We run an Earth-imaging service for a national mapping agency, which books its own launcher and ground station.
We need an uncrewed Earth observation satellite that photographs land to order and sends the pictures home.

1. One craft a year. This is a premium product: nobody can mend it in orbit, so reliability comes before price.
2. Main camera: 500 mm aperture, 4,000 mm focal length, 5.2° field. It is checked in air and must be sharp in vacuum.
3. Three cameras of ours look the same way: one of 300 x 420 x 700 mm and 130 kg, and two round ones 230 mm across, up to 600 mm tall, of 28 and 20 kg.
4. The view swings 45° to either side of straight down, at 0.8°/s.
5. 3 kW in sunlight while the cameras face the Earth, with the Sun up to 25° out of the orbit's plane.
6. Pictures reach a ground station up to 60° away from the line of sight.
7. The fairing is clear to 3.7 m in diameter and 9 m in length. Launch mass is 7,000 kg at most.
8. The launcher holds the craft by 18 M16 separation bolts on a 2,600 mm circle. It gives 4.5 g along the craft and 2 g across. No equipment deck may resonate below 35 Hz.
9. 900 kg of storable propellant, and a main thrust of 3 kN.
10. Eighteen platform boxes from our stock need gas at 1 bar round them. The payload's boxes stand vacuum. The supply is 28 V.
11. The craft sheds 1.8 kW of heat.
12. Every moving part is tried and reset on the ground.
13. The maker is a metal fabrication and machining shop. It does no composite work, and can grind but not turn or mill rings over 2 m.

The designer's answer:

**What the launch and the orbit ask**

The craft stands on its engine end, so the ascent pulls everything toward that end. At 6,300 kg, 2 g across and a centre half-way up (3.9 m), the overturning moment is about 480 kN m. The worst of 18 bolts takes 2 x 480 / (18 x 1.3) = 41 kN; an M16 bolt of class 8.8 has a proof load of 91 kN. In orbit the loads are small: 3 kN on 5,400 kg is 0.06 g.

**Building round a long lens**

1. *The hull is a stack along the telescope.* From the mouth come lens hood, nose cone, telescope tube, payload compartment, sealed compartment and propulsion bay, 7,600 mm to the end plate. Shells are spun or rolled in aluminium 5052-H32, welded to ring frames 12 to 20 mm thick and bolted together. One craft a year pays for no dies.

2. *Lenses, not two mirrors.* A 5.2° field at 4,000 mm is 363 mm wide. The hole for it in a 500 mm mirror would take (363/500)² = 53% of the area. Six lenses form a telephoto that is 3.6 m from first lens to focus. Barrel and cells are titanium grade 2, whose expansion is nearer the glass's than aluminium's is. Ground faces set each cell's tilt and spacing, and two dowels its centre.

3. *The telescope hangs on six struts* of 50 x 4 mm tube from the payload deck, so the hull's bending doesn't pass along the barrel. The detector slides ±10 mm on three posts. Focus in air lies 5 mm from focus in vacuum, and it moves 0.24 mm a kelvin, so heaters hold the barrel at 20 °C. Detector, stage and bushes weigh about 25 kg, or 243 N on the ground, against the screw drive's 300 N.

4. *The three other cameras get a side pod*, since the telescope fills the middle. Its flange reaches 1,680 mm from the axis and sets the craft's girth.

**Keeping gas round eighteen boxes**

5. *Only the deck with the platform boxes is sealed in.* If the whole hull were sealed, the lens would need a pressure window loaded with about 20 kN. Two spun shells of 12 mm, each with a dished end, close one compartment.

6. *The seal needs no cut groove.* Two frames are ground flat after welding. An 8 mm spacer and a thin ring between them form the grooves for two 10 mm O-rings, which are squeezed by 2 mm. Gas pushes with 0.1 MPa x π x 1,185² = 441 kN, or 7.4 kN on each of 60 M10 bolts. Thirty-six gussets lead that pull into the wall.

**Turning six tonnes**

7. *Control moment gyros, not reaction wheels.* As a uniform rod 8 m long the craft has 6,300 x 8² / 12 = 33,600 kg m² across its axis, and its open wings add about 1,700, so 0.8°/s needs 490 N m s. A reaction wheel of 1 N m would take 8 minutes. Each of four steel flywheels, 290 mm across at 5,000 rpm, stores about 280 N m s. Two of them swung at 15°/s get there in about 4 s. The turning hull asks 280 x 0.014 = 3.9 N m of a gimbal drive rated at 23.

**Three kilowatts that fold into the fairing**

8. *Two turning wings.* Cells on the hull's two radiator bands would show the Sun under 6 m², about 1 kW. Each wing has 10.6 m² and gives 18 A at 100 V, or 1.8 kW.

9. *Each wing folds in four leaves.* Swung down flat, its 3.3 m width would need a 4.4 m fairing. Folded by 20° and then 40°, it wraps round the hull within 1,520 mm of the axis. Six legs on 12 mm pins hold it sideways; lengthwise its root hinge carries it. At 2 g across, its 58 kg put 1.1 kN on six pins rated at 25 kN each.

10. *Frames are welded aluminium tube*, 20 or 15 mm square, under a 0.125 mm PET film, as the shop does no composite work. The spine is 60 mm tube with a 4 mm wall, and 1.5 mm beyond 1,650 mm, where the bending has fallen.

11. *Joints latch open*, so that roots and folds need no current in flight. A burn asks about 55 N m of a root, or 55 / 0.068 = 0.8 kN of its latch pin. The ground asks far more (estimates, in N m):

| Joint | At 1 g | Rated | Peak |
|---|---|---|---|
| Root, two actuators | 934 | 356 | 968 |
| Wing rotation | 262 | 178 | 350 |
| Inner fold | 131 | 87 | 210 |
| Outer fold | 12 | 15 | 25 |
| Telescope cover | 21 | 15 | 25 |

**Propellant, heat and signals**

12. *Four spherical tanks round the engine.* One sphere of like volume would be 1,156 mm across and leave 200 mm of the bay for a 555 mm engine. At 18 bar a 3 mm titanium wall sees 1.8 x 368 / 6 = 110 MPa. Diaphragms keep the helium from the outlets.

13. *A pumped loop feeds eight lower radiators*, 9.6 m² in all. For 1.8 kW they must shed 187 W/m².

14. *Two dishes beside the hood* turn ±70° about two axes. The steppers give 8 N m, where the ground asks about 2.

15. *Cables* pass the sealed compartment through plugged plates in both ends. Array and motor wires cross each wing's endless joint in a 36-way slip ring, and the hinges in loops. Seven hoses carry coolant between pump, detector and pipes.

**Making it**

- Spin the shells, domes and dishes; roll tubes and panels.
- Laser-cut decks, ribs and lugs; drill or ream their holes.
- Turn the shafts and drive cases from bar; hob the gears.
- Weld first, then grind and drill the hull's seal frames and the barrel's flanges.
- Buy the engine, valves, actuators, bearings, lenses, cells and electronics.

**Putting it together**

1. Join hood, nose and tube; add pod, skirt and payload shell.
2. Lower the strut truss and weld its gussets; then lower the telescope and fit the payload boxes.
3. Fit cover and dishes.
4. Bolt on the sealed hull, lower its loaded deck, lay the O-rings and close it with the service shell.
5. Lower the propulsion deck; fit radiators and wings.
6. Fit the end plate, weld the last pipes, and fit the heat shield.

There is no hatch. To reach a sealed box again, the shop must cut pipe welds, lift out the propulsion deck and take off the service shell. Will you accept that for an unbroken hull, or must a hatch be added?

**Check against the brief**

1. One a year: no part needs a die. Price: not costed. Reliability: not shown. Pump unit, power switching unit, gyro electronics, propulsion controller and transponder are single, so what each one's failure would stop has to be worked out.
2. Main camera: sizes met; sharpness to be tested.
3. Three cameras: met. They look down through the pod's floor, and reach 350 mm from its middle where it has 420 mm.
4. Swing: met by the estimate above; to be tested.
5. Power: not shown, even with the view straight down. The booms rise 10°, so at 25° one wing may see the Sun 35° off square and the other 15°, which gives 3.2 kW from new cells. Heat and ageing can eat up the spare 7%, so their loss must be worked out and the wings enlarged to suit. The main bus passes on 2 x 36 A x 28 V = 2.0 kW of it, and the rest charges the batteries. With the view swung 45° the wings can fall to about 1.2 kW, and the batteries must fill in. Must the wings alone give 3 kW then too? That takes 3 / 1.2 = 2.5 times their area.
6. Downlink: the axes reach 70°; shading by the open cover is to be tested.
7. Fairing: met, at 3.36 m across and 8.15 m from vent caps to dish rims. Mass: met as drawn, at 6,300 kg; my sum of the pieces is 175 kg higher. That leaves 525 kg for larger tanks and wings, stiffer decks and locks, which are still to be weighed up.
8. Bolt circle: met, with 18 M16 sockets at a radius of 1,300 mm. Strength: to be tested. The engine lid has no latch: at 4.5 g it asks about 19 N m of a stepper rated at 15, with a peak of 25, so it needs a pin puller like the wings'. The dishes too are held only by their steppers, with about 7 N m against 8. That is too close for an estimate, so they need locks as well. The detector's stage pulls with 25 x 44 = 1.1 kN, far over its screw drive's 300 N, so it must be parked against the stop on the engine's side for launch. **35 Hz: missed.** I estimate 31 Hz for the tank deck, 25 Hz for the equipment deck and 19 Hz for the payload deck's rocking. To reach 40 Hz, which leaves room for error in these estimates, they must by (40/f)² be 1.7, 2.6 and 4.4 times as stiff, which adds weight. The tank deck can take deeper ribs; the equipment deck's ribs need flanges instead, as deeper ones would hit the hull's dished floor; for the payload deck it must first be found whether its gussets, its inner edge or the telescope's struts give most.
9. Thrust: met. Propellant: 900 kg fits only with the tanks practically full. They must be larger, by a size to be worked out: propellant that warms needs room to swell, or it could burst one.
10. Gas at 1 bar: provided for; leakage to be tested. Supply: met, by a 28 V main bus.
11. Heat: to be tested in sunlight.
12. Ground trials: missed for the tanks' diaphragms and burst discs, which work only once. Will you accept trials of samples from the same batch? The rest is met only with the wings hung from a support frame, as most wing drives would exceed their rating. The telescope cover also asks more than its drive's rating, though less than its peak, so it must hang there too. A 2 g knock could break a spine's weld at its flange and drop the wing on someone, so the frame's slings must hold an open wing even if that weld breaks, and nobody may stand beneath it.
13. Shop limits: met, as rings over 2 m are only cut, ground and drilled, and no part is composite work.

Two more weak spots remain. The drive boards use commercial chips, and the PET film's life in orbit is unproven. Before launch the chips must be tested under radiation, and the film under ultraviolet light and atomic oxygen.

Open points, not yet in the model that follows:

- Holding up its release: tank size, deck stiffness, wing area, locks for lid and dishes, the single boxes and your three answers.
- Not holding it up, but needed before any ground trial: the slings for wings and cover.

design.py (build123d, millimetres) builds the pieces and their assembly, and ends with product, the parts list, where each made piece names the folder of its shop programs. Its other words: bodies: what moves as one, the first standing still; joins: how the copies of a body hold; joints: a tree, each at 0 in the pose drawn; stops: copies that meet at the end of a range; couples: gears, screws, belts and cables; order: each copy with the way it comes from, and how far; show: about six seconds of the product at work; stands: false if it is held, hung or bolted down; yearly: how many are made in a year; spec: the ratings, loads, sizes and flows of such a product; drives: what moves each axis; balances: it walks, flies, swims or balances; harnesses: wires and cables with their ends, holds and runs, cut to length. Part 1 of 6:

FILE: design.py
from collections import defaultdict, namedtuple
from math import asin, atan, atan2, cos, degrees, hypot, pi, radians, sin, sqrt, tan

from build123d import *


class Taper:
    """A cone about the hull's axis, through two radii at two heights."""

    def __init__(self, r0, z0, r1, z1):
        self.r0, self.z0, self.z1, self.slope = r0, z0, z1, (r1 - r0) / (z1 - z0)

    def r(self, z, beyond=0):
        return self.r0 + self.slope * (z - self.z0) + beyond * hypot(1, self.slope)


class Band:
    """A row of rolled panels round a cone: each is part of a cylinder that leans with the cone and lies on its stringers."""

    def __init__(self, taper, z0, z1, stand_off=0, across=0, margin=120):
        low, high = (Vector(sqrt(taper.r(z, stand_off) ** 2 - across**2), 0, z) for z in (z0 + margin, z1 - margin))
        up = (high - low).normalized()
        out = Vector(up.Z, 0, -up.X)
        self.z0, self.z1, self.radius = z0, z1, round(taper.r((z0 + z1) / 2, stand_off))
        self.plane = Plane((low + high) / 2 - out * sqrt(self.radius**2 - across**2), x_dir=out, z_dir=up)
        angle, self.reach = degrees(asin(across / self.radius)), (high - low).length / 2
        self.fixings = [(a, h) for a in (-angle, angle) for h in (-self.reach, self.reach)] if across else [(0, k * self.reach) for k in (-1, 0, 1)]

    def spot(self, angle, height, lift=0):
        """A place on the panel's inner face, with z pointing outward."""
        return self.plane.location * Rot(0, 0, angle) * Pos(self.radius + lift, 0, height) * Rot(0, 90, 0)


# ---- Fasteners
CLEAR = {3: 3.4, 4: 4.5, 5: 5.5, 6: 6.6, 8: 9, 10: 11}
PITCH = {3: 0.5, 4: 0.7, 5: 0.8, 6: 1, 8: 1.25, 10: 1.5, 16: 2, 24: 3}
CAP_HEAD = {3: (5.5, 2.5), 4: (7, 3), 5: (8.5, 4), 6: (10, 5), 8: (13, 6), 10: (16, 8)}  # ISO 4762: head, key
SUNK_HEAD = 6.72  # ISO 10642 M3
FIT_UP = 0.05  # gap at a seam before it is welded
LEAD_IN = 0.5
GRIND = 0.5  # taken off a plate's face to true it
SEAT_GRIP, JOURNAL_GRIP = 0.02, 0.01  # bearing fits N7 and k5

# ---- Hull: heights count from the lip of the lens hood, angles from the right wing's root
LIP = 738  # the open cover hangs this far under the hood
HOOD_R, HOOD_T, LIP_T, LIP_R, HOOD_TOP = 360, 3, 8, 375, 788
HOOD_FLANGE_T, HOOD_BOLT_R, HOOD_BOLTS, NOSE_BORE_R = 12, 388, 12, 320
VANE_HEIGHTS, VANE_R, VANE_T = (200, 400, 600), 295, 3
NOSE, NOSE_T = Taper(430, HOOD_TOP + HOOD_FLANGE_T, 548, 1480), 6
FRAME_T = 20
TUBE_R, TUBE_T, TUBE_FOOT = 550, 8, NOSE.z1 + FRAME_T
TELESCOPE, TELESCOPE_T = Taper(990, 4160, 1085, 5280), 8
TUBE_TOP = TELESCOPE.z0 - FRAME_T
TUBE_VENT, TUBE_VENT_Z, TUBE_VENT_AZ = (300, 25), 3850, (45, 90, 135, 180)  # slots behind the skirt that vent the compartment during launch
INSTRUMENT, INSTRUMENT_T = Taper(1158, TELESCOPE.z1 + 2 * FRAME_T, 1256, 6505), 12  # sealed at 1 bar; its steps set the wall
INSTRUMENT_DOME, SERVICE_DOME = 350, 320
SEAL_CORD, SEAL_GLAND, GLAND_RADII, SPACER_RADII = 10, 8, (1164, 1172), (1185, 1250)  # an O-ring lies inside each of these two rings
SEAL_RADII, SEAL_T, SEAL_BOLTS, SEAL_HOLE_DEPTH, SEAL_GUSSETS, SEAL_GUSSET_H = (1152, 1262), FRAME_T - GRIND, 60, 13, 36, 300
SEAL_Z = INSTRUMENT.z1 + SEAL_T
SERVICE, SERVICE_T = Taper(1260, SEAL_Z + SEAL_GLAND + SEAL_T, 1325, 7570), 12
END_R, END_T, END_BORE_R, END_BOLT_R, END_BOLTS = 1360, 10, 950, 1300, 18
END_Z = SERVICE.z1 + FRAME_T + END_T
SOCKET_THREAD, SOCKET_COLLAR = (24, 3, -END_T - FRAME_T, -2), (22, 12)  # launch sockets: diameter, pitch, from, to; radius, height
FLANGE_BOLTS, TUBE_BOLT_R, STEP_BOLT_R, SEAL_BOLT_R = 24, 590, 1104, 1198
DOWEL_D, DOWEL_L = 12, 30
CABLE_HOLE, NOSE_CABLE_AZ, TIE_BASE = 25, 60, (19, 19, 4.5)
FEEDTHROUGH_D, FEEDTHROUGH_T, PORT_R, PORT_T, PORT_SEAL_R, PORT_BOLT_R = 160, 8, 110, 19, 87, 99
WEB = 8  # ribs and gussets of the decks

# ---- Radiators, skirt and side fittings
PANELS, PANEL_T, SEAM = 8, 3, 0.15  # panels to a row; half a seam in degrees
STRINGER_W, STRINGER_H, STRINGER_ACROSS = 20, 30, 330
UPPER_BAND = Band(SERVICE, 6565, 7580, STRINGER_H + 2 * FIT_UP, STRINGER_ACROSS)
LOWER_BAND = Band(INSTRUMENT, 5320, 6555, STRINGER_H + 2 * FIT_UP, STRINGER_ACROSS)
LOWER_BAND_AZ = 15
ROOT_WINDOW = (-6, 11, 7295, 7465)  # angles and heights
SERVICE_WINDOW_AZ, SERVICE_WINDOW_ROWS = (-38, -10), ((6850, 7130), (6705, 6810))
RADIATOR_SLOT = (3, 8, 5650, 6500)
PATCH_T, WIDE_PATCH, SMALL_PATCH, RAIL_PAD = 4, (13, 150), (7, 180), (3.5, 70)  # degrees, height
WIDE_PATCH_AT, SMALL_PATCH_AT = (-15, -250), (18, -270)
RAIL_D, RAIL_SPAN, RAIL_LEG, RAIL_BEND, RAIL_HEIGHTS = 16, 22, 32, 40, (130, -70)
RAIL_PLATE_AT = (-7, 330)
RADIATOR_D, RADIATOR_WALL, RADIATOR_BEND, RADIATOR_LEGS, RADIATOR_LINK = 12, 1.5, 36, (285, 580), 200
UNION_AZ, UNION_Z, UNION_STUB, UNION_L = 2, 5950, (30, 11), 35  # either side of the last seam
HOIST_AZ, HOIST_T, HOIST_EYE = 75, 15, (1125, 5225)
SKIRT = Taper(827, 2560, 982, 4150)
SKIRT_BAND, SKIRT_PANELS, RIB_T = Band(SKIRT, SKIRT.z0, SKIRT.z1), 6, 12
RUB_STRIP = (1450, 50, 20)
STAY_D, STAY_WALL, STAY_TOP, STAY_FOOT, TAB_T = 40, 3, (1115, -18, TELESCOPE.z1), (930, -40, 2530), 10  # radius, angle, height
SHADE_AZ, SHADE_T, SHADE_Z, SLAT_R, SLAT_W, SLAT_HEIGHTS = 10, 6, (4185, 4760), 1310, 140, (4195, 4510, 4690)
LEDGE_AZ, LEDGE_Z, LEDGE_W, LEDGE_DEPTH, LEDGE_SENSOR, GUSSET_AZ, GUSSET_H = -60, 4980, 480, 150, 80, 10, 260
HOOD_LEDGE_AZ, HOOD_LEDGE_Z, HOOD_LEDGE_W = -102, 620, 150
SENSOR_BOLT_R = 25  # a small sensor's foot: three M5 round its socket
PAD_R, PAD_BOLT_R, PAD_FOOT = 90, 75, 12  # trackers and command antennas: three M6 from above
SIDE_TRACKER_AZ, SIDE_TRACKER_Z, SIDE_TRACKER_OFF, SIDE_TRACKER_CANT, TRACKER_GUSSET_Y = (60, 120), 4650, 100, 65, 40
NADIR_AZ, NADIR_R, NADIR_Z = 160, 460, 140  # the command antenna that faces the Earth

# ---- Camera pod
POD_AZ, POD_AT, POD_R, POD_T, POD_DOME_R, POD_FLANGE_R, POD_BOLT_R, POD_BOLTS = -90, 1120, 500, 4, 535, 560, 548, 12
POD_FLOOR_T, POD_RING_Z, POD_RING_T, POD_FLANGE_T, POD_HOOP_Z, POD_APEX = 12, 3530, 15, 10, 3380, 4100
POD_CUP = Taper(430, 2612, POD_R, 3100)
POD_RIB_AZ, POD_RIB_BOLTS, POD_CABLE_Z = 33, (700, 820), 3470
POD_BRACE, POD_BRACE_BOLTS = (845, 520, 12), ((-345, 60), (-300, 180))  # reach, width, thickness
POD_PORTS, POD_PORT_Z = ((4, 14), (27, 37), (-32, -8)), (3170, 3280)
HYPER_AT, HYPER_WINDOW, HYPER_BOLT_R, HYPER_SIZE = (130, 0), 200, 130, (300, 420, 700)
WIDE_AT, WIDE_WINDOW, WIDE_BOLT_R, WIDE_HEIGHTS = ((-180, 140), (-180, -140)), 140, 92, (600, 450)

# ---- End face
RING_H, RING_T, RING_R, RING_FOOT_R, RING_WALL_T, RING_FRAME_T, RING_BOLT_R, RING_BOLTS = 150, 6, 985, 1030, 5, 12, 955, 12
SLOTS, SLOT_R, SLOT = 6, 845, (45, 260)
RECESS_R, RECESS_FLOOR_R, RECESS_Z, RECESS_T = 705, 585, END_Z - 40, 4
COLLAR_R, COLLAR_T, COLLAR_H = 205, 3, 275
LID_BOSS, LID_BORE_R = [(77, 0), (80, 0), (80, 10), (70, 20), (0, 20), (0, 17), (69, 17), (77, 9)], 75  # hollow, and open through the lid
HOUSING_R, HOUSING_FOOT, HOUSING_TOP, HOUSING_H, HOUSING_W, HOUSING_T, HOUSING_BEND, CHEEK_T = 1045, 230, 140, 390, 260, 3, 25, 10
HOUSING_BOLTS, NOZZLE_HEIGHTS, THRUSTER_R, THRUSTER_STUB_Y, THRUSTER_STUB_L = (30, 200), (110, 230), 1120, 60, 90
NOZZLE_CANT, NOZZLE_Y, NOZZLE_PORT, NOZZLE_PORT_SHIFT = 30, 112, 90, (17, 20)  # the jets lean outward and upward, past the vents and Sun sensors
HOUSING_STRAP, COLLAR_BAND_Z, BOWL_GUSSET_AZ = 45, 175, (15, 150, 195)
UMBILICAL_AT, UMBILICAL_PITCH, UMBILICAL_D, UMBILICAL_H = (1240, -61), 80, 32, 40
END_SEAM_AZ, END_SEAM = 25, (0.3, 0.3)
VENT_AZ, VENT_R, VENT_D, VENT_WALL, VENT_SOCKET = (35, 70, 146, 198, 235, 315, 340), 1230, 20, 4, 15
VENT_PATH = [("FEED", 110), ("BEND", 40, 50), ("FEED", 75), ("TURN", 180), ("BEND", 40, 50), ("FEED", 130)]
TRACKER_AZ, TRACKER_R, TRACKER_TURNS = (95, 215, 335), 420, (-90, 80, 75)
SUN_SENSOR_AZ, SUN_SENSOR_R = (42, 162), 1100
NAVIGATION_AT, COMMAND_AT, LID_CABLE = (915, -25), (480, -60), (235, 75)  # radius, angle

# ---- Propulsion
TANK_DECK_Z, TANK_DECK_T, TANK_DECK_R, TANK_DECK_BOLT_R, TANK_DECK_BOLTS = 6900, 20, 1265, 1245, 32
TANK_AT, TANK_R, TANK_T, GIRTH_T, GIRTH_BOLT_R, GIRTH_BOLTS, BOSS = 820, 368, 3, 10, 390, 8, 40
GIRTH_BORE_R, DIAPHRAGM_T = TANK_R - 8, 0.8
FEED_D, FEED_WALL, LINE_D, LINE_BEND = 12, 1, 8, 24
FEED_Z = TANK_DECK_Z + GIRTH_T + TANK_R + TANK_T + BOSS / 2
GAS_Z = TANK_DECK_Z - TANK_R - TANK_T - BOSS / 2
FEED_L, FILTER_L, VALVE_L, VALVE_H, ENGINE_PORT_R, ENGINE_PORT_Z, ENGINE_BOLT_R = 100, 100, 120, 70, 120, 45, 92
VALVE_AT = TANK_AT - BOSS / 2 - 2 * FEED_L - FILTER_L - VALVE_L / 2
BOTTLE_AT, BOTTLE_R, BOTTLE_BOLT_R, BOTTLE_OUTLET = 950, 165, 185, 240
THRUST_T, THRUST_STRUT, THRUST_FOOT_R, THRUST_HEAD_R = 15, (50, 5), 330, 135
TANK_DECK_BORE_R, THRUST_RING_R, VALVE_FOOT, VALVE_BOLTS = 170, 170, (50, 100, 6), (30, 80)
TANK_RIB_AT, TANK_RIB = 188, [(500, -270), (1195, -80), (1195, 0)]  # half its outline
STAND_R, STAND_W, STAND_BOLT_Y, CLEAT_H = 730, 170, 75, 14
FILL_AT, GAS_FILL_RUN = (1075, 8), ((300, 0), (640, 230))  # radius and angle from the tank; corners behind the gas boss
VALVE_BOX, VALVE_BOX_FOOT, HEATER_R, HEATER = (260, 120, 80), 8, 300, (30, 100, 3)
THRUST_Z = FEED_Z - ENGINE_PORT_Z - THRUST_T

# ---- Telescope
BARREL_R, BARREL_T, BARREL_BOLT_R, BARREL_BOLTS, BARREL_FLANGE_T = 300, 6, 365, 12, 15
CELL_R, CELL_T, CELL_BOLT_R, CELL_DOWEL_D, JOINT_T, LENS_SPACER_T = 332, 20 - 2 * GRIND, 318, 10, 12 - GRIND, 20
LENS_RIM, CLIPS, CLIP_W, CLIP_H, CLIP_BOLT = (8, 10), 6, 15, 14, 18  # the ground rim that a lens sits on: width, thickness
CELL_VENT_D, CELL_VENT_R = 9, 284  # between the lens's rim and the barrel's flange
JACKET_H, JACKET_T, JACKET_HEIGHTS, JACKET_AZ = 200, 1.5, (1200, 3060, 4100), 250
LENS_SIZES, BEDDING, BOND = {"Front": (270, 50), "Rear": (230, 40)}, 1, 0.1  # radius and edge thickness; silicone and epoxy gaps
LENSES = {  # a 4,000 mm f/8 telephoto with a field of 5.2 degrees: cell, height, radii of the two faces, glass, kg
    "First lens": ("Front", 960, 1810, -1730, "N-FK51A", 60.1),
    "Second lens": ("Front", 1060, -1620, 4450, "N-KZFS4", 24.2),
    "Third lens": ("Front", 1140, 1480, 3210, "N-FK51A", 48.3),
    "Fourth lens": ("Rear", 2670, 1940, -3080, "F2", 31),
    "Fifth lens": ("Rear", 2970, -1760, 8700, "F2", 18.9),
    "Sixth lens": ("Rear", 3500, -900, -1954, "N-KZFS4", 16.3),
}
FOCUS_Z = 4559  # in vacuum at 20 C; it lies 5 higher in air, and moves 0.24 a kelvin
HEAD_Z, HEAD_AZ, SEAT_Z = 4530, -90, 3400  # the detector's lines, and so every camera's swath, lie along the wings and pass beside the hull
CELL_HEIGHTS = [*(z for _, z, *_ in LENSES.values()), HEAD_Z]
SPANS = dict(zip(("Long spacer", "Short spacer", "Lens barrel", "Short barrel", "Mount barrel", "Head barrel"),
                 ((low + CELL_T / 2, high - low - CELL_T) for low, high in zip(CELL_HEIGHTS, CELL_HEIGHTS[1:]))))  # foot and length, from cell to cell
BIPOD, BIPOD_FOOT, BIPOD_HEAD = (50, 4), (440, 6), (460, 48)  # tube; radius and half angle of each end
FOCUS_TRAVEL, GUIDE_R, GUIDE_D, GUIDE_SPIGOT, STAGE_T, NUT_H, NUT_BOLT_R, BRIDGE_T = 10, 250, 20, 16, 15, 30, 11, 8
BALL_BUSH_D, BALL_BUSH_L, BALL_BUSH_DROP, POST_WASHER_T = 32, 80, 30, 4
DETECTOR, DETECTOR_BOLTS, LINE_DEPTH, NEMA_PITCH = (180, 420, 85), (140, 200), 4, 31  # NEMA 17 face
STAGE_H = FOCUS_Z - LINE_DEPTH + DETECTOR[2] - HEAD_Z - CELL_T / 2  # above the head, at mid travel
GUIDE_SHOULDER = STAGE_H - BALL_BUSH_DROP - FOCUS_TRAVEL
GUIDE_L = GUIDE_SHOULDER + BALL_BUSH_L + 2 * FOCUS_TRAVEL

# ---- Decks and electronics
PAYLOAD_DECK_Z, PAYLOAD_BOX_R, PAYLOAD_BAYS = TELESCOPE.z0 + TELESCOPE_T + FRAME_T, 790, 15
EQUIPMENT_DECK_Z, EQUIPMENT_BOX_R, EQUIPMENT_BAYS = INSTRUMENT.z0 + INSTRUMENT_T + 2 * FRAME_T, 900, 18
BOX, BATTERY_H, BOX_FOOT, BOX_BOLTS = (300, 200, 420), 600, (250, 10), (260, 226)
CABLE_WAY_R, CABLE_WAY_AZ, CABLE_WAY_D = 690, 70, 90
DECK_GUSSET_R, GUSSET_RING_Z, GUSSET_RING_W, PAYLOAD_PIPE_R, PAYLOAD_PIPE_ARC = 610, 4790, 65, 545, 316
EQUIPMENT_RIB_AT, EQUIPMENT_RIB = 340, [(700, -180), (990, -10), (990, 0)]  # half its outline
HOSE_D, NIPPLE_L, NIPPLE_BORE = 11, 20, 7.5
COOLANT_R, COOLANT_D, COOLANT_WALL, COOLANT_PORT_Y, COOLANT_BEND, PUMP_STUB = 620, 16, 2, 60, 48, 30
BOARD, BOARD_CORNER, BOARD_BOLTS, BOARD_Z = (260, 150, 1.6), 6, (248, 138), 9
BOARD_SOCKETS = {f"J{k + 1}": (x, y) for k, (x, y) in enumerate((x, y) for y in (58, -58) for x in (-90, -30, 30, 90))}
INLET, INLET_PINS = "J2", {"+28V": 1, "GND": 3, "BUS_A": 5, "BUS_B": 9}
CHANNEL_PINS = {"A1": 1, "A2": 2, "B1": 3, "B2": 4, "+5V": 6, "POS": 7, "GND": 8, "CLK": 9}
TRAY, TRAY_FLOOR, TRAY_BOLTS, TRAY_LID_T, PLUG_WINDOW = (300, 166, 18), 4, (284, 140), 2, (38, 21)

# ---- Geared steppers and the hinges that they drive
Gearmotor = namedtuple("Gearmotor", "d length pilot bolt_r shaft rated peak")
SMALL_MOTOR, LARGE_MOTOR = Gearmotor(36, 75, 18, 14, 10, 8, 12), Gearmotor(42, 100, 25, 18, 12, 15, 25)
SHAFT_KEYS = {10: (3, 6.4), 12: (4, 7.8)}  # DIN 6885: width, and the keyway's floor from the axis
PIN_D, STEPPER_SHAFT_L, FLAT_DEPTH = 10, 34, 0.5
LUG_T, LUG_R, LUG_H, LUG_L, LUG_FOOT, LUG_BOLTS = 12, 24, 28, 70, 12, (38, 60)
LUG_PITCH = LUG_T + 2  # a bush's flange and 1 mm of play lie between two lugs
FLAP_T, FLAP_SWING, SHELF_T = 4, 110, 12
COVER_AZ, COVER_HINGE_R, COVER_STATIONS = 105, 450, (-120, 120)
LID_AZ, LID_HINGE_R, LID_STATIONS = 35, 285, (-35, 35)

# ---- Strain-wave actuators of the wings: through bolts on the circular spline's own circle hold each
Actuator = namedtuple("Actuator", "r gear_l motor_r length bolt bolt_r bolts rated peak speed")
ROOT_UNIT = Actuator(55, 48, 34, 155, 5, 50, 12, 178, 484, 3)  # size 32
TURN_UNIT = Actuator(55, 48, 43, 88, 5, 50, 12, 178, 350, 3)  # size 32; its motor sets the peak
FOLD_UNIT = Actuator(42.5, 40, 21, 115, 4, 37.5, 8, 87, 210, 3)  # size 25; its motor sets the peak
FOLD_PILOT, FOLD_SHAFT, FOLD_SHAFT_L, FOLD_SQUARE = 25, 22, 30, 17  # DIN 79 drive square
SQUARE_PLAY = 0.02

# ---- Rotary drives of wings and gimbals: z counts from the rear of its case
CASE_R, CASE_L, CASE_NOSE_R, CASE_BORE_R, GEAR_BORE_R, PLATE_SEAT = 65, 210, 50, 57, 49.5, 112
CASE_BOLT_R, CASE_BOLTS, NOSE_BOLT_R, PLATE_BOLT_R, MOTOR_PLATE_T, DRIVE_COVER_T, LABYRINTH_T = 61, 8, 42, 53.5, 5, 10, 5
MAIN_BEARING, REAR_BEARING_Z, LABYRINTH_GAP = (40, 68, 15), 156, 0.8
NECK_R, SHAFT_BORE, SHAFT_END, FLANGE_R, FLANGE_T, FLANGE_BOLT_R, PILOT_D = 24, 16, 290, 90, 12, 80, 25
MODULE, PINION_TEETH, GEAR_TEETH, BACKLASH, GEAR_Z, GEAR_W, GEAR_SEAT_R, PINION_HUB = 1, 19, 57, 0.02, 134, 12, 15, 10
MOTOR_AT = MODULE * (PINION_TEETH + GEAR_TEETH) / 2
KEY, KEY_Z, KEY_SEAT = (14, 6, 6), 147, 11.5
SLIP_RING_L, ROTOR_L, ENCODER_T, ENCODER_CABLE_AT, OUTLET_D, OUTLET_Z = 50, 30, 9, -38, 16, 22
TURN_SEAT, TURN_PILOT_R, TURN_HUB_R, TURN_HUB_L = 142, 40, 22, 32
WING_KEY, WING_KEY_Z, WING_KEY_SEAT = (25, 8, 7), 128, 11  # DIN 6885
SLIP_FLANGE_R, SLIP_FLANGE_T, SLIP_BOLT_R = 26, 3, 22

# ---- Control moment gyros
GYRO_AT, GYRO_BASE_T, GYRO_BASE_BOLTS, GYRO_BASE_X, UPRIGHT_H, UPRIGHT_T, UPRIGHT_BOLT = (90, 345), 15, (400, 230), 17, 225, 20, 60
WHEEL_R, WHEEL_W, WHEEL_RIM_R, WEB_T, WHEEL_BOLT_R, SPINDLE_R = 145, 120, 100, 20, 32, 20
SPIN_BEARING, SPIN_BEARING_Z, SPIN_MOTOR_Z, SPIN_STACK = (25, 52, 15), 66, 35, 18
GYRO_R, GYRO_BORE_R, GYRO_W, GYRO_FLAT, GYRO_LID_T, GYRO_BOLT_R, GYRO_BOLTS = 190, 150, 130, 170, 8, 160, 8
HUB_R, HUB_FLANGE_T, HUB_H, HUB_BOLT_R, HUB_CABLE_AT, TRUNNION_BOLT_R, IDLER_X = 41, 8, 14, 51, 30.5, 42, -195
LID_SEAL_R, HUB_SEAL_R, CORD, GROOVE_W, GLAND_H, SHIM_T, HUB_PORT_D = 153, 44, 2, 2.6, 1.5, 0.5, 5
UPRIGHT_R, UPRIGHT_FOOT, UPRIGHT_PILOT, UPRIGHT_PILOT_D = 60, UPRIGHT_BOLT + 25, 3, 2 * CASE_NOSE_R + 0.06
DRIVE_UPRIGHT_X = GYRO_FLAT + SHAFT_END - CASE_L + UPRIGHT_PILOT - UPRIGHT_T

# ---- Wings: x counts along the boom from the root hinge
ROOT_R, ROOT_Z, SWEEP, DIHEDRAL = 1425, 7380, 4, 10
ROOT_BASE, ROOT_BASE_X, ROOT_BOLTS, SADDLE_T = (140, 220, 15), -72, (110, 180), 20
ROOT_CHEEK_T, ROOT_CHEEK_Y, ROOT_CHEEK_BOLT, ROOT_PIN = 20, 21.6, 25, 25
ROOT_SQUARE = 19  # DIN 79 drive square
ROOT_FLAT, FOLD_FLAT = ROOT_SQUARE / 2 - SQUARE_PLAY, FOLD_SQUARE / 2 - SQUARE_PLAY
ROOT_CABLE_AZ, ROOT_CABLE_Z = 8.5, 7330
ARM_L, ARM_W, ARM_R, ARM_BOLTS = 90, 40, 32, (22, 40)
RAMP_X, RAMP_W, RAMP_DEPTH, RAMP_ANGLE = 62.5, 20, 12.5, 30  # in the root arm's edge, for the latch pin
SPINE_D, SPINE_WALL, SPINE_ROOT, SPINE_TIP, SPINE_CABLE_X = 60, 4, ARM_L + DRIVE_COVER_T + SHAFT_END + FLANGE_T, 4120, 450
SPINE_SPLICE, EXTENSION_WALL = 1650, 1.5  # the wall is thinner where the bending moment has fallen
COLUMN, ROW, COLUMN_GAP, ROW_GAP, SOLAR_T, SKIN_T = 140, 88, 20, 5, 1, 0.125
LATTICE, LATTICE_WALL, DRIVEN_WALL, RIB_VENT = {"Inner": 20, "Outer": 15}, 1, 1.5, 3  # the square tubes of the panels' frames
RIVET_NUT_D, RIVET_NUT_L = 9, 11  # M6
INNER_X, INNER_COLUMNS, INNER_ROWS, INNER_W = 480, 26, 12, 1060
OUTER_X, OUTER_COLUMNS, OUTER_ROWS, OUTER_W = 1040, 20, 6, 530
INNER_FOLD_Y, FOLD_GAP = 50, 5
INNER_LUG_H, INNER_LUG_R, LEG_LUG_R = 50, 22, 12
FOLD_Z = -INNER_LUG_H - LATTICE["Inner"] / 2
OUTER_FOLD_Y, OUTER_FOLD_Z = INNER_W + 2 * FOLD_GAP, INNER_LUG_H - LUG_H  # from the inner fold
FOLD_ARM_L, FOLD_ARM_DEPTH, FOLD_ARM_BOLTS = 600, 22, (150, 310, 580)
RIBS = [670 + 530 * k for k in range(7)]
INNER_STATIONS, OUTER_STATIONS = RIBS[::2], RIBS[1::2]
INNER_TERMINAL, OUTER_TERMINAL = Pos(1260, ROW / 2), Pos(2090, ROW / 2)

# ---- Latches of the open wings, and launch locks of the stowed ones
Latch = namedtuple("Latch", "r pin thread plate travel")
FOLD_LATCH, ROOT_LATCH = Latch(16.5, 6, 10, LUG_T, 8), Latch(68, 10, 16, ROOT_CHEEK_T, 12)
STOW_INNER, STOW_OUTER = 20, 40  # the panels wrap round the hull
LOCK_X, LOCK_AZ = {"Near": 2140, "Far": 3170}, 45  # beside the telescope shell's frame and its floor
LOCK_PAD, LOCK_H, LOCK_BASE_T, LOCK_BOLTS, LOCK_GAP, LOCK_PIN, LOCK_TRAVEL = (70, 100, 20), 45, 15, (44, 72), 30, 12, 40
LEG_T, LEG_BAR, LEG_INSET, LEG_BOSS, SPINE_LEG_T = 12, 9, 20, (28, 16), 4

# ---- Downlink antennas
ANTENNA_AZ, ANTENNA_TILTS, ANTENNA_R, ANTENNA_Z = (32, 212), (25, 35), 640, 130
YOKE_T, YOKE_W, YOKE_DROP, STEM_L, FEED_BOLT, EYE_R = 20, 44, 45, 110, 25, 20
YOKE_OFFSET = (YOKE_W + LUG_T) / 2 + 1
DISH_R, DISH_DEPTH, DISH_T, DISH_FOCUS = 170, 65, 2, 101  # depth and focus count from the flat in its middle
AMPLIFIER, AMPLIFIER_BOLTS, AMPLIFIER_AT, AMPLIFIER_LEAN = (90, 56, 22), (76, 44), (-110, 251), 22

UP = (Align.CENTER, Align.CENTER, Align.MIN)
DOWN = (Align.CENTER, Align.CENTER, Align.MAX)
FLIP = Rot(180, 0, 0)
TO_X, TO_Y, FROM_X, FROM_Y = Rot(0, 90, 0), Rot(-90, 0, 0), Rot(0, -90, 0), Rot(90, 0, 0)  # turn z to +x, +y, -x, -y


# ======== Patterns and shared features


def polar(r, angle, z=0):
    return Rot(0, 0, angle) * Pos(r, 0, z)


def around(r, count, start=0, z=0, turn=Location()):
    return [polar(r, start + k * 360 / count, z) * turn for k in range(count)]


def corners(size, z=0, turn=Location()):
    return [Pos(i * size[0] / 2, j * size[1] / 2, z) * turn for i in (-1, 1) for j in (-1, 1)]


def each(frames, places):
    return [frame * place for frame in frames for place in places]


def drill(d, places, depth=None):
    """Holes in the piece being built: right through, or from each place down its z."""
    with Locations(*places):
        if depth:
            Cylinder(d / 2, depth, align=DOWN, mode=Mode.SUBTRACT)
        else:
            Hole(d / 2)


def outline(points, plane=Plane.XY):
    """A face through corners (u, v), or (u, v, radius) where they are rounded."""
    with BuildSketch(plane) as sketch:
        Polygon(*[p[:2] for p in points], align=None)
        for u, v, radius in (p for p in points if len(p) == 3):
            fillet(sketch.vertices().sort_by_distance((u, v, 0))[0], radius)
    return sketch.sketch


def sheet_section(line, t):
    """The corners of a sheet that lies t thick to the right of a line."""
    ways = [(Vector(*b[:2]) - Vector(*a[:2])).normalized() for a, b in zip(line, line[1:])]
    far = []
    for point, a, b in zip(line, ways[:1] + ways, ways + ways[-1:]):
        shift = (a + b) * (t / (1 + a.dot(b)))
        far.append((point[0] + shift.Y, point[1] - shift.X, *(r + (t if a.cross(b).Z > 0 else -t) for r in point[2:])))
    return [*line, *far[::-1]]


def turned(profile):
    revolve(outline(profile, Plane.XZ), Axis.Z)


def spun(line, t):
    turned(sheet_section(line, t))


def ring(inner, outer, height):
    Cylinder(outer, height, align=UP)
    Hole(inner)


def sector(a0, a1, z0, z1, mode=Mode.SUBTRACT):
    """A wedge about z, between two angles and two heights."""
    rim = [(2 * END_R * cos(radians(a)), 2 * END_R * sin(radians(a))) for a in (a0, a1)]
    extrude(outline([(0, 0), *rim], Plane.XY.offset(z0)), z1 - z0, mode=mode)


def shell_line(taper, t, bore):
    """The inside of a spun cone with a flange turned in at its foot; z = 0 is the flange's inner face."""
    floor = taper.z0 + t
    return [(bore, 0), (taper.r(floor, -t), 0, 2 * t), (taper.r(taper.z1, -t), taper.z1 - floor)]


def dished_line(taper, t, depth, knuckle, neck):
    """The inside of a spun cone with a dished bottom: a flat for the feedthrough, two slopes with a knuckle between, and a step out to the wall."""
    bottom = [(FEEDTHROUGH_D / 2, 0), (FEEDTHROUGH_D / 2 + 35, 0, 3 * t), (*knuckle, 5 * t), (neck, depth, 3 * t)]
    return bottom + [(r, z + depth, *bend) for r, z, *bend in shell_line(taper, t, 0)[1:]]


def dome_line(r, height):
    """The inside of a spun hemisphere, with a small flat at its pole to clamp it by."""
    flat, slope = 0.5, radians(8)
    return [(r * tan(slope / 2) + flat / tan(slope), 0, 30), (r, r - flat - r * tan(pi / 4 - slope / 2), r), (r, height)]


def on_taper(taper, angle, z, beyond=0):
    """A place on a cone, with z along its outward normal."""
    return polar(taper.r(z), angle, z) * Rot(0, 90 + degrees(atan(taper.slope)), 0) * Pos(0, 0, beyond)


def flange_bolts(r, z=0, turn=Location()):
    return around(r, FLANGE_BOLTS, 180 / FLANGE_BOLTS, z, turn)


def flange_holes(r, tapped=False):
    """A compartment flange: M10 bolts and two dowels."""
    drill(10 if tapped else CLEAR[10], flange_bolts(r))
    drill(DOWEL_D if tapped else DOWEL_D + 0.2, around(r, 2))


def sensor_bolts(z=0):
    return around(SENSOR_BOLT_R, 3, 60, z, FLIP)


def sensor_seats(places):
    drill(CABLE_HOLE, places)
    drill(CLEAR[5], each(places, sensor_bolts()))


def pad_bolts(z=0):
    return around(PAD_BOLT_R, 3, 60, z)


def pad_seats(places, d=6):
    drill(CABLE_HOLE, places)
    drill(d, each(places, pad_bolts()))


def stepper_bolts(motor=SMALL_MOTOR):
    return around(motor.bolt_r, 4, 45)


def actuator_bolts(unit):
    return around(unit.bolt_r, unit.bolts, 180 / unit.bolts)


def flat_at(motor):
    return motor.shaft / 2 - FLAT_DEPTH


def keyway(d, turn=0):
    width, floor = SHAFT_KEYS[d]
    with Locations(Rot(0, 0, turn)):
        Box(floor, width, 2 * STEPPER_SHAFT_L, align=(Align.MIN, Align.CENTER, Align.CENTER), mode=Mode.SUBTRACT)


def stepper_seat(*faces, motor=SMALL_MOTOR):
    """The pilot bore and four sunk screw holes for a geared stepper behind each face."""
    drill(motor.pilot, faces[:1])
    drill(CLEAR[3], each(faces[:1], stepper_bolts(motor)))
    with Locations(*each(faces, stepper_bolts(motor))):
        Cone(CLEAR[3] / 2, SUNK_HEAD / 2, (SUNK_HEAD - CLEAR[3]) / 2, align=DOWN, mode=Mode.SUBTRACT)


def trace(path):
    """The centre line of a bent tube that starts along z and first bends toward x, and the place at its end."""
    here, edges = Location(), []
    for word, amount, *radius in path:
        if word == "TURN":
            here = here * Rot(0, 0, amount)
        elif word == "FEED":
            start, here = here, here * Pos(0, 0, amount)
            edges.append(Edge.make_line(start.position, here.position))
        else:
            start, middle, here = (here * Pos(radius[0], 0, 0) * Rot(0, a, 0) * Pos(-radius[0], 0, 0) for a in (0, amount / 2, amount))
            edges.append(Edge.make_three_point_arc(start.position, middle.position, here.position))
    return Wire(edges), here


def pipe_run(points, radius):
    """The place and the path of a tube that is bent at each inner one of a row of points."""
    legs = [b - a for a, b in zip(points, points[1:])]
    normals = [a.cross(b) for a, b in zip(legs, legs[1:])]
    angles = [a.get_angle(b) for a, b in zip(legs, legs[1:])]
    corner, path = [0, *(radius * tan(radians(angle / 2)) for angle in angles), 0], []
    for k, leg in enumerate(legs):
        path.append(("FEED", leg.length - corner[k] - corner[k + 1]))
        if 0 < k < len(angles):
            path.append(("TURN", degrees(atan2(normals[k - 1].cross(normals[k]).dot(leg.normalized()), normals[k - 1].dot(normals[k])))))
        if k < len(angles):
            path.append(("BEND", angles[k], radius))
    return Plane(points[0], x_dir=normals[0].cross(legs[0]), z_dir=legs[0]).location, path


def bent_tube(d, wall, path):
    with BuildPart() as tube:
        with BuildSketch():
            Circle(d / 2)
            Circle(d / 2 - wall, mode=Mode.SUBTRACT)
        sweep(path=trace(path)[0])
    return tube.part


def plain_ring(inner, outer, height):
    with BuildPart() as part:
        ring(inner, outer, height)
    return part.part


def web(points, t, holes=()):
    """A flat rib or gusset, with round holes given as (u, v, diameter)."""
    with BuildPart() as plate:
        extrude(outline(points), t / 2, both=True)
        for u, v, d in holes:
            drill(d, [Pos(u, v)])
    return plate.part


def deck_rib(half, at, slot_side, holes):
    """Four cross under a deck, halved into each other and welded."""
    depth = -half[0][1]
    with BuildPart() as rib:
        add(web([*half, *((-x, y) for x, y in half[::-1])], WEB, [(side * x, y, d) for x, y, d in holes for side in (-1, 1)]))
        with Locations(*(Pos(side * at, (slot_side - 1) * depth / 2) for side in (-1, 1))):
            Box(WEB + 0.2, depth + 0.2, WEB, mode=Mode.SUBTRACT)
    return rib.part


def span(foot, head):
    """The place, length and lean of a strut between two level faces."""
    way = head.position - foot.position
    lean = degrees(atan2(hypot(way.X, way.Y), way.Z))
    return Pos(foot.position) * Rot(0, 0, degrees(atan2(way.Y, way.X))) * Rot(0, lean, 0), way.length, lean


def strut(d, wall, ends):
    _, length, lean = span(*ends)
    with BuildPart() as tube:
        with BuildSketch(Plane.XY.offset(-d)):
            Circle(d / 2)
            Circle(d / 2 - wall, mode=Mode.SUBTRACT)
        extrude(amount=length + 2 * d)
        split(bisect_by=Plane(Rot(0, -lean, 0)), keep=Keep.TOP)
        split(bisect_by=Plane(Pos(0, 0, length) * Rot(0, -lean, 0)), keep=Keep.BOTTOM)
    return tube.part


def ledge(radius, reach, width, t):
    """A level plate that is welded to the outside of a round wall; the origin is on the wall's axis."""
    extrude(outline([(radius / 2, -width / 2), (reach, -width / 2, 15), (reach, width / 2, 15), (radius / 2, width / 2)]), t)
    Hole(radius + FIT_UP)


def gear_outline(teeth, plane):
    """Involute teeth of 20 degrees, with one tooth on +x."""
    pitch = MODULE * teeth / 2
    base, root, tip = pitch * cos(radians(20)), pitch - 1.25 * MODULE, pitch + MODULE
    start = max(base, root)

    def flank(r, k, side):
        roll = sqrt(max(r / base, 1) ** 2 - 1)
        half = (pi * MODULE / 2 - BACKLASH) / (2 * pitch) + tan(radians(20)) - radians(20) - roll + atan(roll)
        return r * cos(2 * pi * k / teeth + side * half), r * sin(2 * pi * k / teeth + side * half)

    with BuildSketch(plane) as sketch:
        with BuildLine():
            for k in range(teeth):
                for side in (-1, 1):
                    ThreePointArc(*(flank(r, k, side) for r in (start, (start + tip) / 2, tip)))
                    if start > root:
                        Line(flank(root, k, side), flank(start, k, side))
                Line(flank(tip, k, -1), flank(tip, k, 1))
                Line(flank(root, k, 1), flank(root, k + 1, -1))
        make_face()
    return sketch.sketch


# ======== Hull

HOOD_SCREWS = around(HOOD_BOLT_R, HOOD_BOLTS, 15)
SEAL_SCREWS, SEAL_DOWELS = around(SEAL_BOLT_R, SEAL_BOLTS, 180 / SEAL_BOLTS), around(SEAL_BOLT_R, 2)
NOSE_CABLE = polar(HOOD_BOLT_R, NOSE_CABLE_AZ)
LEDGE_CABLE = on_taper(TELESCOPE, LEDGE_AZ, LEDGE_Z + 110)
BELT_CABLE = on_taper(TELESCOPE, 90, 5060)
PORT_SCREWS, END_SCREWS, LAUNCH_SOCKETS = around(PORT_BOLT_R, 10), around(END_BOLT_R, END_BOLTS), around(END_BOLT_R, END_BOLTS, 180 / END_BOLTS)
LAST_SEAM = LOWER_BAND_AZ - 180 / PANELS
UNIONS = [on_taper(INSTRUMENT, LAST_SEAM + side * UNION_AZ, UNION_Z) for side in (-1, 1)]
ROOT_CABLES = [on_taper(SERVICE, a + ROOT_CABLE_AZ, ROOT_CABLE_Z) for a in (0, 180)]
NOSE_LINE = shell_line(NOSE, NOSE_T, NOSE_BORE_R)
TELESCOPE_LINE = shell_line(TELESCOPE, TELESCOPE_T, TUBE_R - 60)
INSTRUMENT_FLOOR = INSTRUMENT.z0 + INSTRUMENT_T - INSTRUMENT_DOME
INSTRUMENT_LINE = dished_line(INSTRUMENT, INSTRUMENT_T, INSTRUMENT_DOME, knuckle=(850, 170), neck=1045)
SERVICE_FLOOR = SERVICE.z0 + SERVICE_T - SERVICE_DOME  # its dished bottom shuts the sealed compartment
SERVICE_LINE = dished_line(SERVICE, SERVICE_T, SERVICE_DOME, knuckle=(900, 160), neck=1140)


def make_hood_lip():
    return plain_ring(NOSE_BORE_R, LIP_R, LIP_T)


def make_lens_hood():
    return plain_ring(HOOD_R - HOOD_T, HOOD_R, HOOD_TOP - LIP_T)


def make_hood_vane():
    return plain_ring(VANE_R, HOOD_R - HOOD_T - FIT_UP, VANE_T)


def make_hood_flange():
    with BuildPart() as flange:
        ring(NOSE_BORE_R, HOOD_BOLT_R + 27, HOOD_FLANGE_T)
        drill(8, HOOD_SCREWS)
        drill(CABLE_HOLE, [NOSE_CABLE])
    return flange.part


def make_nose_cone():
    with BuildPart() as cone:
        spun(NOSE_LINE, NOSE_T)
        drill(CLEAR[8], HOOD_SCREWS)
        drill(CABLE_HOLE, [NOSE_CABLE])
    return cone.part


def make_nose_frame():
    return plain_ring(TUBE_R - 50, TUBE_R + 10, FRAME_T)


def make_telescope_tube():
    with BuildPart() as tube:
        ring(TUBE_R - TUBE_T, TUBE_R, TUBE_TOP - TUBE_FOOT)
        drill(CABLE_HOLE, [polar(TUBE_R + 1, POD_AZ, POD_CABLE_Z - TUBE_FOOT) * TO_X], 2 * TUBE_T)
        with BuildSketch(*(polar(TUBE_R + 1, angle, TUBE_VENT_Z - TUBE_FOOT) * TO_X for angle in TUBE_VENT_AZ)):
            SlotOverall(*TUBE_VENT)
        extrude(amount=-2 * TUBE_T, mode=Mode.SUBTRACT)
    return tube.part


def make_tube_flange():
    with BuildPart() as flange:
        ring(TUBE_R - 40, TUBE_BOLT_R + 30, FRAME_T)
        flange_holes(TUBE_BOLT_R, tapped=True)
    return flange.part


def make_telescope_shell():
    with BuildPart() as shell:
        spun(TELESCOPE_LINE, TELESCOPE_T)
        flange_holes(TUBE_BOLT_R)
        drill(CABLE_HOLE, [Pos(0, 0, -TELESCOPE.z0 - TELESCOPE_T) * place * Pos(0, 0, 1) for place in (LEDGE_CABLE, BELT_CABLE)], 2 * TELESCOPE_T)
    return shell.part


def make_telescope_frame():
    with BuildPart() as frame:
        ring(STEP_BOLT_R - 50, STEP_BOLT_R + 33, FRAME_T)
        flange_holes(STEP_BOLT_R)
    return frame.part


def make_step_frame():
    """One is welded to each side of the sealed hull's step, so that no bolt pierces it."""
    with BuildPart() as frame:
        ring(STEP_BOLT_R - 36, STEP_BOLT_R + 20, FRAME_T)
        flange_holes(STEP_BOLT_R, tapped=True)
    return frame.part


def make_instrument_hull():
    with BuildPart() as hull:
        spun(INSTRUMENT_LINE, INSTRUMENT_T)
        drill(CABLE_HOLE, [Pos(0, 0, -INSTRUMENT_FLOOR) * place * Pos(0, 0, 1) for place in UNIONS], 2 * INSTRUMENT_T)
    return hull.part


def make_seal_frame():
    """Its underside faces the gas, so every hole is blind. It is ground flat and drilled after welding, like the lid frame."""
    with BuildPart() as frame:
        ring(*SEAL_RADII, SEAL_T)
        for d, places in ((10, SEAL_SCREWS), (DOWEL_D, SEAL_DOWELS)):
            drill(d, each([Pos(0, 0, SEAL_T)], places), SEAL_HOLE_DEPTH)
        with Locations(*each([Pos(0, 0, SEAL_T - SEAL_HOLE_DEPTH)], SEAL_DOWELS)):
            Cone(0, DOWEL_D / 2, 0.3 * DOWEL_D, align=DOWN, mode=Mode.SUBTRACT)  # drill points
    return frame.part


def make_seal_gusset():
    """Leads the bolts' pull past the frame's weld into the wall."""
    top, foot = ((INSTRUMENT.r(z, -INSTRUMENT_T - FIT_UP), z) for z in (INSTRUMENT.z1, INSTRUMENT.z1 - SEAL_GUSSET_H))
    return web([foot, top, (GLAND_RADII[0], top[1]), (GLAND_RADII[0], top[1] - 12), (foot[0] - 10, foot[1])], INSTRUMENT_T)


def make_gland_ring():  # with the spacer it forms the O-rings' grooves, which no machine here is large enough to cut
    return plain_ring(*GLAND_RADII, SEAL_GLAND)


def seal_holes():
    drill(CLEAR[10], SEAL_SCREWS)
    drill(DOWEL_D + 0.2, SEAL_DOWELS)


def make_flange_spacer():
    """The bolts clamp through it, outside both O-rings, which it leaves squeezed by 2 mm."""
    with BuildPart() as spacer:
        ring(*SPACER_RADII, SEAL_GLAND)
        seal_holes()
    return spacer.part


def make_lid_frame():
    with BuildPart() as frame:
        ring(SEAL_RADII[0], SPACER_RADII[1], SEAL_T)
        seal_holes()
    return frame.part


def make_port_ring():
    """The seat of a feedthrough, which is plugged from both sides before it is screwed down."""
    with BuildPart() as seat:
        ring(FEEDTHROUGH_D / 2, PORT_R, PORT_T)
        seal_groove(PORT_SEAL_R, Pos(0, 0, PORT_T), GLAND_H)
        drill(6, each([Pos(0, 0, PORT_T)], PORT_SCREWS), 13.5)
    return seat.part


def make_service_shell():
    with BuildPart() as shell:
        spun(SERVICE_LINE, SERVICE_T)
        seal_holes()
        drill(CABLE_HOLE, [Pos(0, 0, -SERVICE_FLOOR) * place * Pos(0, 0, 1) for place in ROOT_CABLES], 2 * SERVICE_T)
    return shell.part


def make_end_frame():
    with BuildPart() as frame:
        ring(TANK_DECK_R + 5, END_R - 15, FRAME_T)
        drill(10, END_SCREWS)
        drill(SOCKET_THREAD[0], LAUNCH_SOCKETS)
    return frame.part


# ======== Radiators, skirt and side fittings

PANEL_HALF = 180 / PANELS - SEAM
RAIL_CORNER = ("BEND", 90 + RAIL_SPAN / 2, RAIL_BEND)
RAIL_BAR = 2 * ((LOWER_BAND.radius + PANEL_T + PATCH_T + RAIL_LEG) * sin(radians(RAIL_SPAN / 2)) - RAIL_BEND * cos(radians(RAIL_SPAN / 2)))
RAIL_PATH = [("FEED", RAIL_LEG), RAIL_CORNER, ("FEED", RAIL_BAR), RAIL_CORNER, ("FEED", RAIL_LEG)]
STAY_ENDS = polar(*STAY_FOOT), polar(*STAY_TOP)
RADIATOR_CORNERS = [LOWER_BAND.spot(i * degrees(asin(RADIATOR_LEGS[0] / LOWER_BAND.radius)), j * RADIATOR_LEGS[1], -RADIATOR_D / 2 - FIT_UP).position
                    for i, j in ((-1, -1), (-1, 1), (0, 1), (1, 1), (1, -1))]
LINK_R, LINK_Z = RADIATOR_CORNERS[-1].dot(polar(1, 180 / PANELS).position), RADIATOR_CORNERS[-1].Z


def beside_seam(seam, across):
    return (polar(LINK_R, seam, LINK_Z) * Pos(0, across)).position


RADIATOR_RUN = pipe_run([beside_seam(-180 / PANELS, RADIATOR_LINK / 2), *RADIATOR_CORNERS, beside_seam(180 / PANELS, -RADIATOR_LINK / 2)], RADIATOR_BEND)
UNION_PORT, UNION_NIPPLE = Pos(UNION_STUB[0], 0, UNION_STUB[1]) * TO_X, Pos(0, 0, -UNION_L) * FLIP
RISER_RUNS = [pipe_run([*(beside_seam(LAST_SEAM, side * y) for y in (RADIATOR_LINK / 2, LINK_R * tan(radians(UNION_AZ)))), (union * UNION_PORT).position], RADIATOR_BEND)
              for side, union in zip((-1, 1), UNIONS)]
SIDE_TRACKER = Pos(TELESCOPE.r(SIDE_TRACKER_Z) + SIDE_TRACKER_OFF, 0, SIDE_TRACKER_Z) * Rot(0, SIDE_TRACKER_CANT, 0)


def rolled_panel(band, windows=()):
    with BuildPart() as panel:
        with BuildSketch(band.plane):
            Circle(band.radius + PANEL_T)
            Circle(band.radius, mode=Mode.SUBTRACT)
        extrude(amount=band.z1 - band.z0, both=True)
        sector(-PANEL_HALF, PANEL_HALF, band.z0, band.z1, Mode.INTERSECT)
        for window in windows:
            sector(*window)
        drill(CLEAR[6], [band.spot(*fixing, PANEL_T + 1) for fixing in band.fixings], 2 * PANEL_T)
    return panel.part

def make_upper_radiator():
    return rolled_panel(UPPER_BAND)


def make_left_root_radiator():
    return rolled_panel(UPPER_BAND, [ROOT_WINDOW])


def make_right_root_radiator():
    return rolled_panel(UPPER_BAND, [ROOT_WINDOW, *((*SERVICE_WINDOW_AZ, *row) for row in SERVICE_WINDOW_ROWS)])


def make_window_radiator():
    return rolled_panel(UPPER_BAND, [(*(a + 360 / PANELS for a in SERVICE_WINDOW_AZ), *row) for row in SERVICE_WINDOW_ROWS])


def make_lower_radiator():
    return rolled_panel(LOWER_BAND)


def make_slotted_radiator():
    return rolled_panel(LOWER_BAND, [RADIATOR_SLOT])


def make_radiator_pipe():
    """Welded along the back of a lower radiator. The eight are linked in one loop under the stringers' ends"""
    return bent_tube(RADIATOR_D, RADIATOR_WALL, RADIATOR_RUN[1])


def make_radiator_link():
    return plain_ring(RADIATOR_D / 2 - RADIATOR_WALL, RADIATOR_D / 2, RADIATOR_LINK)


def make_radiator_riser():
    return bent_tube(RADIATOR_D, RADIATOR_WALL, RISER_RUNS[0][1])


def stringer(band):
    with BuildPart() as bar:
        Box(STRINGER_H, STRINGER_W, round(2 * band.reach + 120, -1), align=(Align.MAX, Align.CENTER, Align.CENTER))
        drill(6, [Pos(0, 0, side * band.reach) * TO_X for side in (-1, 1)], 15)
    return bar.part


def make_upper_stringer():
    return stringer(UPPER_BAND)


def make_lower_stringer():
    return stringer(LOWER_BAND)


def patch(angle, height, band=UPPER_BAND):
    with BuildPart() as plate:
        Cylinder(band.radius + PANEL_T + PATCH_T, height)
        Hole(band.radius + PANEL_T)
        sector(-angle / 2, angle / 2, -height, height, Mode.INTERSECT)
    return plate.part


def make_wide_patch():
    return patch(*WIDE_PATCH)


def make_small_patch():
    return patch(*SMALL_PATCH)


def make_rail_pad():  # spreads a hand's force into the thin radiator
    return patch(*RAIL_PAD, LOWER_BAND)


def make_handrail():
    return bent_tube(RAIL_D, VENT_WALL, RAIL_PATH)


def make_skirt_panel():
    return rolled_panel(SKIRT_BAND)


def make_skirt_rib():
    """Lies flat: x is the radius and y the height."""
    low, high, root = SKIRT.z0 + 40, SKIRT.z1 - 60, TUBE_R + FIT_UP
    with BuildPart() as rib:
        extrude(outline([(root, low), (SKIRT.r(low, -FIT_UP), low), (SKIRT.r(high, -FIT_UP), high), (root, high)]), RIB_T / 2, both=True)
        drill(170, [Pos((TUBE_R + SKIRT.r(z)) / 2, z) for z in range(low + 170, high, 290)])
        drill(6, [TO_Y * SKIRT_BAND.spot(*fixing) for fixing in SKIRT_BAND.fixings], 15)
    return rib.part


def make_rub_strip():
    with BuildPart() as strip:
        Box(*RUB_STRIP, align=UP)
        drill(CLEAR[6], [Pos(height, 0) for _, height in SKIRT_BAND.fixings])
    return strip.part


def make_stay():
    return strut(STAY_D, STAY_WALL, STAY_ENDS)


def make_stay_bracket():
    half = [(TUBE_R - 20, 130), (STAY_FOOT[0] + 35, 30, 15)]
    with BuildPart() as bracket:
        extrude(outline([*((x, -y, *r) for x, y, *r in half), *half[::-1]]), TAB_T)
        Hole(TUBE_R + FIT_UP)
    return bracket.part


def make_shade_cheek():
    low, high = SHADE_Z
    root = [(TELESCOPE.r(z, FIT_UP), z) for z in (high, low)]
    with BuildPart() as cheek:
        extrude(outline([*root, (SLAT_R + 30, low, 8), (SLAT_R + 30, high, 60)]), SHADE_T / 2, both=True)
    return cheek.part


def make_shade_slat():
    half = [(x, x * tan(radians(SHADE_AZ)) - SHADE_T / 2 / cos(radians(SHADE_AZ))) for x in (SLAT_R - SLAT_W, SLAT_R)]
    with BuildPart() as slat:
        extrude(outline([*((x, -y) for x, y in half), *half[::-1]]), SHADE_T)
    return slat.part


def make_ledge_gusset():
    top, foot = ((TELESCOPE.r(z, FIT_UP), z) for z in (LEDGE_Z, LEDGE_Z - GUSSET_H))
    with BuildPart() as gusset:
        extrude(outline([top, foot, (foot[0] + 20, foot[1]), (top[0] + LEDGE_DEPTH, LEDGE_Z - 20), (top[0] + LEDGE_DEPTH, LEDGE_Z)]), TAB_T / 2, both=True)
    return gusset.part


def sensor_ledge(radius, width):
    with BuildPart() as plate:
        ledge(radius, radius + LEDGE_DEPTH, width, TAB_T)
        sensor_seats([Pos(radius + LEDGE_SENSOR, 0)])
    return plate.part


def make_shell_ledge():
    return sensor_ledge(TELESCOPE.r(LEDGE_Z + TAB_T), LEDGE_W)


def make_hood_ledge():
    return sensor_ledge(HOOD_R, HOOD_LEDGE_W)


def make_antenna_ledge():
    with BuildPart() as plate:
        ledge(HOOD_R, NADIR_R + PAD_R, 2 * PAD_R, WEB)
        pad_seats([Pos(NADIR_R, 0)])
    return plate.part


def make_sensor_pad():
    with BuildPart() as pad:
        Cylinder(PAD_R, TAB_T, align=DOWN)
        pad_seats([Location()])
    return pad.part


def make_tracker_gusset():
    edge = [(SIDE_TRACKER * Pos(side * PAD_BOLT_R, 0, -TAB_T)).position for side in (1, -1)]
    root = [(sqrt(TELESCOPE.r(z, FIT_UP) ** 2 - (TRACKER_GUSSET_Y - WEB / 2) ** 2), z) for z in (SIDE_TRACKER_Z + 90, SIDE_TRACKER_Z - 150)]
    return web([*((p.X, p.Z) for p in edge), *root], WEB)


def make_hoist_lug():
    top, foot = ((TELESCOPE.r(z, FIT_UP), z) for z in (TELESCOPE.z1, TELESCOPE.z1 - 180))
    return web([top, foot, (HOIST_EYE[0] + 40, HOIST_EYE[1] - 45, 30), (HOIST_EYE[0] + 40, top[1], 20)], HOIST_T, [(*HOIST_EYE, 30)])


# ======== Camera pod: x points away from the hull

POD_CUP_LINE = shell_line(POD_CUP, POD_T, POD_CUP.r0 - 40)
POD_DOME_H = POD_APEX - POD_RING_Z - POD_RING_T - POD_FLANGE_T
POD_DOME_LINE = [(0, 0), (220, 0, 750), (POD_DOME_R - POD_T, 140, 250), (POD_DOME_R - POD_T, POD_DOME_H)]
POD_EARS = [Pos(-POD_AT, 0) * polar(r, side * POD_RIB_AZ) for side in (-1, 1) for r in POD_RIB_BOLTS]
POD_SCREWS = around(POD_BOLT_R, POD_BOLTS, 15)
POD_BRACE_SCREWS = [Pos(x, side * y) for x, y in POD_BRACE_BOLTS for side in (-1, 1)]
CAMERA_SEATS = [(HYPER_AT, HYPER_WINDOW, HYPER_BOLT_R), *((at, WIDE_WINDOW, WIDE_BOLT_R) for at in WIDE_AT)]


def make_pod_floor():
    with BuildPart() as floor:
        Cylinder(POD_CUP.r0 - 10, POD_FLOOR_T, align=UP)
        drill(10, POD_BRACE_SCREWS)
        for at, window, bolt_r in CAMERA_SEATS:
            drill(window, [Pos(*at)])
            drill(CLEAR[8], each([Pos(*at)], around(bolt_r, 3)))
    return floor.part


def make_pod_cup():
    with BuildPart() as cup:
        spun(POD_CUP_LINE, POD_T)
    return cup.part


def make_pod_band():
    with BuildPart() as band:
        ring(POD_R - POD_T, POD_R, POD_RING_Z - POD_CUP.z1)
        for port in POD_PORTS:
            sector(*port, *(z - POD_CUP.z1 for z in POD_PORT_Z))
        drill(CABLE_HOLE, [polar(POD_R + 1, 180, POD_CABLE_Z - POD_CUP.z1) * TO_X], 2 * POD_T)
    return band.part


def make_pod_hoop():
    return plain_ring(POD_R + FIT_UP, POD_DOME_R, POD_FLANGE_T)


def make_pod_ring():
    tip = POD_EARS[-1].position
    with BuildPart() as plate:
        with BuildSketch():
            Circle(POD_FLANGE_R)
            half = [(-POD_FLANGE_R - 20, tip.Y - 60), (tip.X, tip.Y + 35), (-250, tip.Y + 35)]
            Polygon(*((x, -y) for x, y in half), *half[::-1], align=None)
        extrude(amount=POD_RING_T)
        Hole(POD_R - 30)
        drill(2 * TUBE_R + 10, [Pos(-POD_AT, 0)])
        drill(6, POD_SCREWS)
        drill(CLEAR[10], POD_EARS)
    return plate.part


def make_pod_flange():
    with BuildPart() as flange:
        ring(POD_DOME_R - 20, POD_FLANGE_R, POD_FLANGE_T)
        drill(CLEAR[6], POD_SCREWS)
    return flange.part


def make_pod_dome():
    with BuildPart() as dome:
        spun(POD_DOME_LINE, POD_T)
    return dome.part


def make_pod_rib():
    root, tip = TUBE_R + FIT_UP, POD_RIB_BOLTS[-1] + 25
    with BuildPart() as rib:
        extrude(outline([(root, 0), (root, -600), (root + 40, -600), (tip, -60), (tip, 0)]), FRAME_T / 2, both=True)
        drill(130, [Pos(root + 115, -150)])
        drill(10, [Pos(r, 0) * TO_Y for r in POD_RIB_BOLTS], 23)
    return rib.part


def make_pod_brace():
    """Holds the pod's floor off the tube, so that the ring's ears carry its weight but not its overhang"""
    with BuildPart() as brace:
        ledge(TUBE_R, *POD_BRACE)
        drill(CLEAR[10], each([Pos(POD_AT, 0)], POD_BRACE_SCREWS))
        drill(130, [Pos(TUBE_R + 105, y) for y in (-165, 0, 165)])
    return brace.part


# ======== End face

HOUSINGS = around(HOUSING_R, 4)
HOUSING_SCREWS = [Pos(x, side * (HOUSING_W + CHEEK_T) / 2) for x in HOUSING_BOLTS for side in (-1, 1)]
HOUSING_LINE = [(HOUSING_FOOT - HOUSING_T, 0), (HOUSING_TOP - HOUSING_T, HOUSING_H - HOUSING_T, HOUSING_BEND), (HOUSING_T, HOUSING_H - HOUSING_T, HOUSING_BEND), (HOUSING_T, 0)]
HOUSING_SLOPE = Vector(HOUSING_FOOT - HOUSING_TOP, HOUSING_T - HOUSING_H)
SUN_SENSORS = [polar(SUN_SENSOR_R, a) for a in SUN_SENSOR_AZ]
TRACKERS = [polar(TRACKER_R, a) * Rot(0, 0, turn) for a, turn in zip(TRACKER_AZ, TRACKER_TURNS)]
